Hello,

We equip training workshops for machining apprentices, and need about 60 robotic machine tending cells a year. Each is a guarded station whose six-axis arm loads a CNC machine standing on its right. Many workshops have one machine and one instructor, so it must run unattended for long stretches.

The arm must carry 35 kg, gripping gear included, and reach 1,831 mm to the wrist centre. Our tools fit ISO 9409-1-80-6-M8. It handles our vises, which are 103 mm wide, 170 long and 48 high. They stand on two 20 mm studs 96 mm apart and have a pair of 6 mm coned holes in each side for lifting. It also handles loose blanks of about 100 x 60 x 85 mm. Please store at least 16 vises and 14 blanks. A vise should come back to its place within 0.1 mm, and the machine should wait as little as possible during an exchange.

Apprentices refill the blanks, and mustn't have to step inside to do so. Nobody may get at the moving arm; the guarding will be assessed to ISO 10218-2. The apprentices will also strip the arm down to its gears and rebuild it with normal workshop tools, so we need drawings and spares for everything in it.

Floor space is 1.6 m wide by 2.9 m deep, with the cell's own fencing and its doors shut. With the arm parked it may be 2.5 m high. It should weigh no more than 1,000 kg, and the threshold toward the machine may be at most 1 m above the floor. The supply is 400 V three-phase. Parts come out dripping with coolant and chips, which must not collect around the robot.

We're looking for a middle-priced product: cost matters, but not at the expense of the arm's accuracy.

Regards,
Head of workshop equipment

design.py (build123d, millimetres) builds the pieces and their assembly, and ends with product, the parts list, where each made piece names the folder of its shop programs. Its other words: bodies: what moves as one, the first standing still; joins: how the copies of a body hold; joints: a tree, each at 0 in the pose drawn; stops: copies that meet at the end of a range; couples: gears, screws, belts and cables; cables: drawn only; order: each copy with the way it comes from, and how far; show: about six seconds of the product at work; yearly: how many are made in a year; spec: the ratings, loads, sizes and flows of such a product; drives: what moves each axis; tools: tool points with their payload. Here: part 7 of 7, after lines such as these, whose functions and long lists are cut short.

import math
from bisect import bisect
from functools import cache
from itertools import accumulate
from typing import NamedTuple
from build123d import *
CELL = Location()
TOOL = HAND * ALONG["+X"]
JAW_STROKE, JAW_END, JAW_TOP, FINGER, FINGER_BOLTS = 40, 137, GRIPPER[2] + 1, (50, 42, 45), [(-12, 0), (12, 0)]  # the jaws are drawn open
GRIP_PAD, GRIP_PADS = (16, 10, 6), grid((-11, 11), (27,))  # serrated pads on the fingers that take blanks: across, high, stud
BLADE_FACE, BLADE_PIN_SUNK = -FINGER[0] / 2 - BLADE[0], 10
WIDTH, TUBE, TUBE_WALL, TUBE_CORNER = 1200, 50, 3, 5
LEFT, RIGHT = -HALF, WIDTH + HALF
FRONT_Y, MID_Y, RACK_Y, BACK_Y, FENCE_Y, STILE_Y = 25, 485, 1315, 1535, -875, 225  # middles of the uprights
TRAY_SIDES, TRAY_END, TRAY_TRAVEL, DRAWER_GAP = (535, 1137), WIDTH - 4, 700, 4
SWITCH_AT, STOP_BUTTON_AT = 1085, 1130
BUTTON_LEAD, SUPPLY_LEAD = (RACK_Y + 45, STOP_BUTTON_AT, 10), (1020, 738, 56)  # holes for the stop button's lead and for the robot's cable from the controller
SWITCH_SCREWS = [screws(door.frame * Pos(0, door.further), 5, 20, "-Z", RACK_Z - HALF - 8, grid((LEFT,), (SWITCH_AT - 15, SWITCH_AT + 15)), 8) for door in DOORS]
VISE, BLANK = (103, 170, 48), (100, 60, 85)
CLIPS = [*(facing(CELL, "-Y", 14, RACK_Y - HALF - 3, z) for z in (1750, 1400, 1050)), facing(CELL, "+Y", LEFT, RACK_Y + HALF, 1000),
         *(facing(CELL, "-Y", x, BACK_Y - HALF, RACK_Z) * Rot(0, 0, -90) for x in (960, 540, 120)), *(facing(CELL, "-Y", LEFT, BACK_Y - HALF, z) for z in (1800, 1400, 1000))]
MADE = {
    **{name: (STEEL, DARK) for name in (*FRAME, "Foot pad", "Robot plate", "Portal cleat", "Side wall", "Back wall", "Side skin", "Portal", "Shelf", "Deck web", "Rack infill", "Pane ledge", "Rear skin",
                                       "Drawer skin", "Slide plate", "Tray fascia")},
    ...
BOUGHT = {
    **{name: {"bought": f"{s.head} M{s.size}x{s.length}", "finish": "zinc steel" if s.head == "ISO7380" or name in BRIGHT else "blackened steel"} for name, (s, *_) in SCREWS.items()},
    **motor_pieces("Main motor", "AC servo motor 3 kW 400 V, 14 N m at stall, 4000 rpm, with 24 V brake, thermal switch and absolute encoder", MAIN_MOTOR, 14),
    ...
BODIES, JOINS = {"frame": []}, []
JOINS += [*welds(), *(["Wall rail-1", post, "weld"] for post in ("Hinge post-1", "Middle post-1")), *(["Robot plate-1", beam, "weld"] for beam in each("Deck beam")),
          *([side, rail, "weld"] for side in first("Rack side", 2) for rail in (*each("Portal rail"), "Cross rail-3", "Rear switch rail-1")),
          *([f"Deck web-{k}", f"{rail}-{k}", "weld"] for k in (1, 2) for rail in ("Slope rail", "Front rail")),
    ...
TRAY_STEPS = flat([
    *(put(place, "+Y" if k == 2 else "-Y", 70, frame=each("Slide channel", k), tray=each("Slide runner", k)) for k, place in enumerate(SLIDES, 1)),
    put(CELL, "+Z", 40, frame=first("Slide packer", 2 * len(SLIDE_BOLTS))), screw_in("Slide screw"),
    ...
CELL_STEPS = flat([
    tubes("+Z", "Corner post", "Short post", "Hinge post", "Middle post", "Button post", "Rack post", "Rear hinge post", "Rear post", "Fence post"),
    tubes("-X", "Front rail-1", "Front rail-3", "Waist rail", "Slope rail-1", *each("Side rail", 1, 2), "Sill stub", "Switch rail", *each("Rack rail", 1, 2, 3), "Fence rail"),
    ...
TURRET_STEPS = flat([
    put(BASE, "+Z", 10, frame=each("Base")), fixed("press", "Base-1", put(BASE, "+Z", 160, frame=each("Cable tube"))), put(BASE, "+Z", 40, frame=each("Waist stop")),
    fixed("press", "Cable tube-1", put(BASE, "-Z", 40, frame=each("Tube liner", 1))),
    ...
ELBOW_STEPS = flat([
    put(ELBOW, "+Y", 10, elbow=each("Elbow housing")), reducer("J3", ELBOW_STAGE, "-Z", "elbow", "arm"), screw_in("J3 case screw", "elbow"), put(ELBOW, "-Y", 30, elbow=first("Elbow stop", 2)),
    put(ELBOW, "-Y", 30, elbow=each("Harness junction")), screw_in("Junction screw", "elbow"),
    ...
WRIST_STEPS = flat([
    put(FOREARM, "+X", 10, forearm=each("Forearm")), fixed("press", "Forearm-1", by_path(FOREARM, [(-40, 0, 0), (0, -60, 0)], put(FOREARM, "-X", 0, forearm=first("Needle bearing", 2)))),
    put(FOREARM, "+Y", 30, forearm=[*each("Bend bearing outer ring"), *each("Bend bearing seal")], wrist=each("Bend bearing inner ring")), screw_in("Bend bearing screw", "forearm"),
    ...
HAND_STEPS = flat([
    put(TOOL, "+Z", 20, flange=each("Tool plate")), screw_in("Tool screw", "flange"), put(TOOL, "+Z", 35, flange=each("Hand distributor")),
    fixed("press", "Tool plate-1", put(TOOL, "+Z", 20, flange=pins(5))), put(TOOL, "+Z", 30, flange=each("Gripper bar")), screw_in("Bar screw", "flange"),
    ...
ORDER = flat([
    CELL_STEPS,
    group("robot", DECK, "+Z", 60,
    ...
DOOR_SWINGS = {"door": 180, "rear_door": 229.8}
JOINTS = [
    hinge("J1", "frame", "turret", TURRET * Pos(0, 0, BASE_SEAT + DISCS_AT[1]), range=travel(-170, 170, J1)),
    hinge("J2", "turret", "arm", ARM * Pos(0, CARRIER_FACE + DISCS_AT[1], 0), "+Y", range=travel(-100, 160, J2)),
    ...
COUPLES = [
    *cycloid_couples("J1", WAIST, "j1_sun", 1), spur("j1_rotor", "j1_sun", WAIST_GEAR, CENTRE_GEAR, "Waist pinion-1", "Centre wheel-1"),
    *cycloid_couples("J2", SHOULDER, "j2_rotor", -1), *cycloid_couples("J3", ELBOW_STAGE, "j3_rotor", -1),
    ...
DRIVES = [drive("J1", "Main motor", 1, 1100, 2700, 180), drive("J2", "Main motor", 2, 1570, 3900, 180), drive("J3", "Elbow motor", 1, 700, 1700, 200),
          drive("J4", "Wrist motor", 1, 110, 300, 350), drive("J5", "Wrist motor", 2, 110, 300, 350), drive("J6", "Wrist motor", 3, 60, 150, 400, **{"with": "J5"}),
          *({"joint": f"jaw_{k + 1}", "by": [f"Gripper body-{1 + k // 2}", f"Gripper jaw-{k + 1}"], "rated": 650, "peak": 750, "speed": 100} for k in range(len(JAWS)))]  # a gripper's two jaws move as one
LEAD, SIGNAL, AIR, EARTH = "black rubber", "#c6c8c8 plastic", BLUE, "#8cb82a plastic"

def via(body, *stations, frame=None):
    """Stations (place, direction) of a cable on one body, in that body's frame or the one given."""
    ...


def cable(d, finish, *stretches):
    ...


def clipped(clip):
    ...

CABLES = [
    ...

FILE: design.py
    cable(6, LEAD, via("frame", ((LEFT, SWITCH_AT + 150, 1950), "+Y"), frame=SWITCH_SCREWS[1].frame), via("frame", ((1100, 1510, 1972), (0, -0.6, 1)), frame=CELL), *map(clipped, CLIPS[4:7]),
          via("frame", ((50, 1502, 1998), (-1, 0, -0.3)), ((8, 1500, 1940), (-0.3, 0, -1)), frame=CELL), *map(clipped, CLIPS[7:]), via("frame", ((10, 1490, 860), "-Z"), ((14, 1460, 680), (0, -0.5, -1)), ((32, RACK_Y, 432), "-Z"), frame=CELL)),
    cable(6, LEAD, via("frame", ((-TUBE, *BUTTON_LEAD[:2]), "+X"), ((-40, *BUTTON_LEAD[:2]), "+X"), ((-18, BUTTON_LEAD[0] - 4, 1090), "-Z"), frame=CELL), clipped(CLIPS[3]),
          via("frame", ((10, 1352, 860), "-Z"), ((10, 1352, 620), "-Z"), ((14, RACK_Y + 10, 432), "-Z"), frame=CELL)),
]


# ---------------------------------------------------------------- the work: a vise goes from the rack to the machine tool, once the other gripper has taken the finished part out


def pose(seconds, *angles):
    return {"move": {f"J{k}": angle for k, angle in enumerate(angles, 1)}, "seconds": seconds}


def grip(gripper, closed):
    return {"move": {f"jaw_{2 * gripper - k}": closed for k in (0, 1)}, "seconds": 0.3}


ON_VISE, ON_PART = JAW_END - FINGER[0] / 2 + BLADE_FACE - VISE[0] / 2, JAW_END - FINGER[0] - GRIP_PAD[1] - BLANK[0] / 2
FOLDED = (0, -32, -24, 0, 0, 0)
SHOW = [
    pose(0.6, -16.46, 21.97, 5.42, -4.53, 14.16, -15.67), pose(0.4, -17.66, 28.39, 12.73, -5.05, 13.18, -16.46), grip(1, ON_VISE), pose(0.2, -17.77, 27.94, 13.82, -5.18, 11.65, -16.36),
    pose(0.4, -14.9, 13.6, -1.5, -4, 12.8, -14.3),
    pose(0.5, *FOLDED), pose(1.5, 236, -28, -27, -34, 14, 164), pose(0.5, 242, 6, 1, -35, 18, 171), grip(2, ON_PART), pose(0.6, 242, 6, 1, -35, 18, -9), grip(1, 0),
    pose(0.5, 236, -28, -27, -34, 14, -16), pose(1.5, *FOLDED), pose(0.5, 0, 0, 0, 0, 0, 0), grip(2, 0),
]

product = {
    "name": "Machine tending cell with a six-axis robot arm",
    "yearly": 60,
    "pieces": {**{name: {"folder": name.lower().replace(" ", "_"), "material": material, "finish": finish} for name, (material, finish) in MADE.items()}, **BOUGHT},
    "bodies": BODIES,
    "joins": JOINS,
    "joints": JOINTS,
    "stops": [{"joint": "door", "at": 0, "between": ["Door magnet-1", "Sill stub-1"]}, {"joint": "door", "at": DOOR_SWINGS["door"], "between": ["Door knob-1", "Fence pane-1"]},
              {"joint": "rear_door", "at": 0, "between": ["Door magnet-2", "Cross rail-3"]}, {"joint": "rear_door", "at": DOOR_SWINGS["rear_door"], "between": ["Rear door head-1", "Rear hinge post-1"]},
              *({"joint": "tray", "at": end, "between": ["Slide runner-1", "Slide channel-1"]} for end in (0, TRAY_TRAVEL))],
    "couples": COUPLES,
    "drives": DRIVES,
    "tools": [{"on": "Tool flange-1", "at": list(TOOL.position), "payload_kg": 35}],  # with the hand, which leaves 25 for vise and work
    "cables": CABLES,
    "order": ORDER,
    "show": SHOW,
    "spec": {"grams": 830000, "volts": 400, "watts": 1000},  # 250 kg of arm; the hand's 10 and the cell's 570 are estimates
}
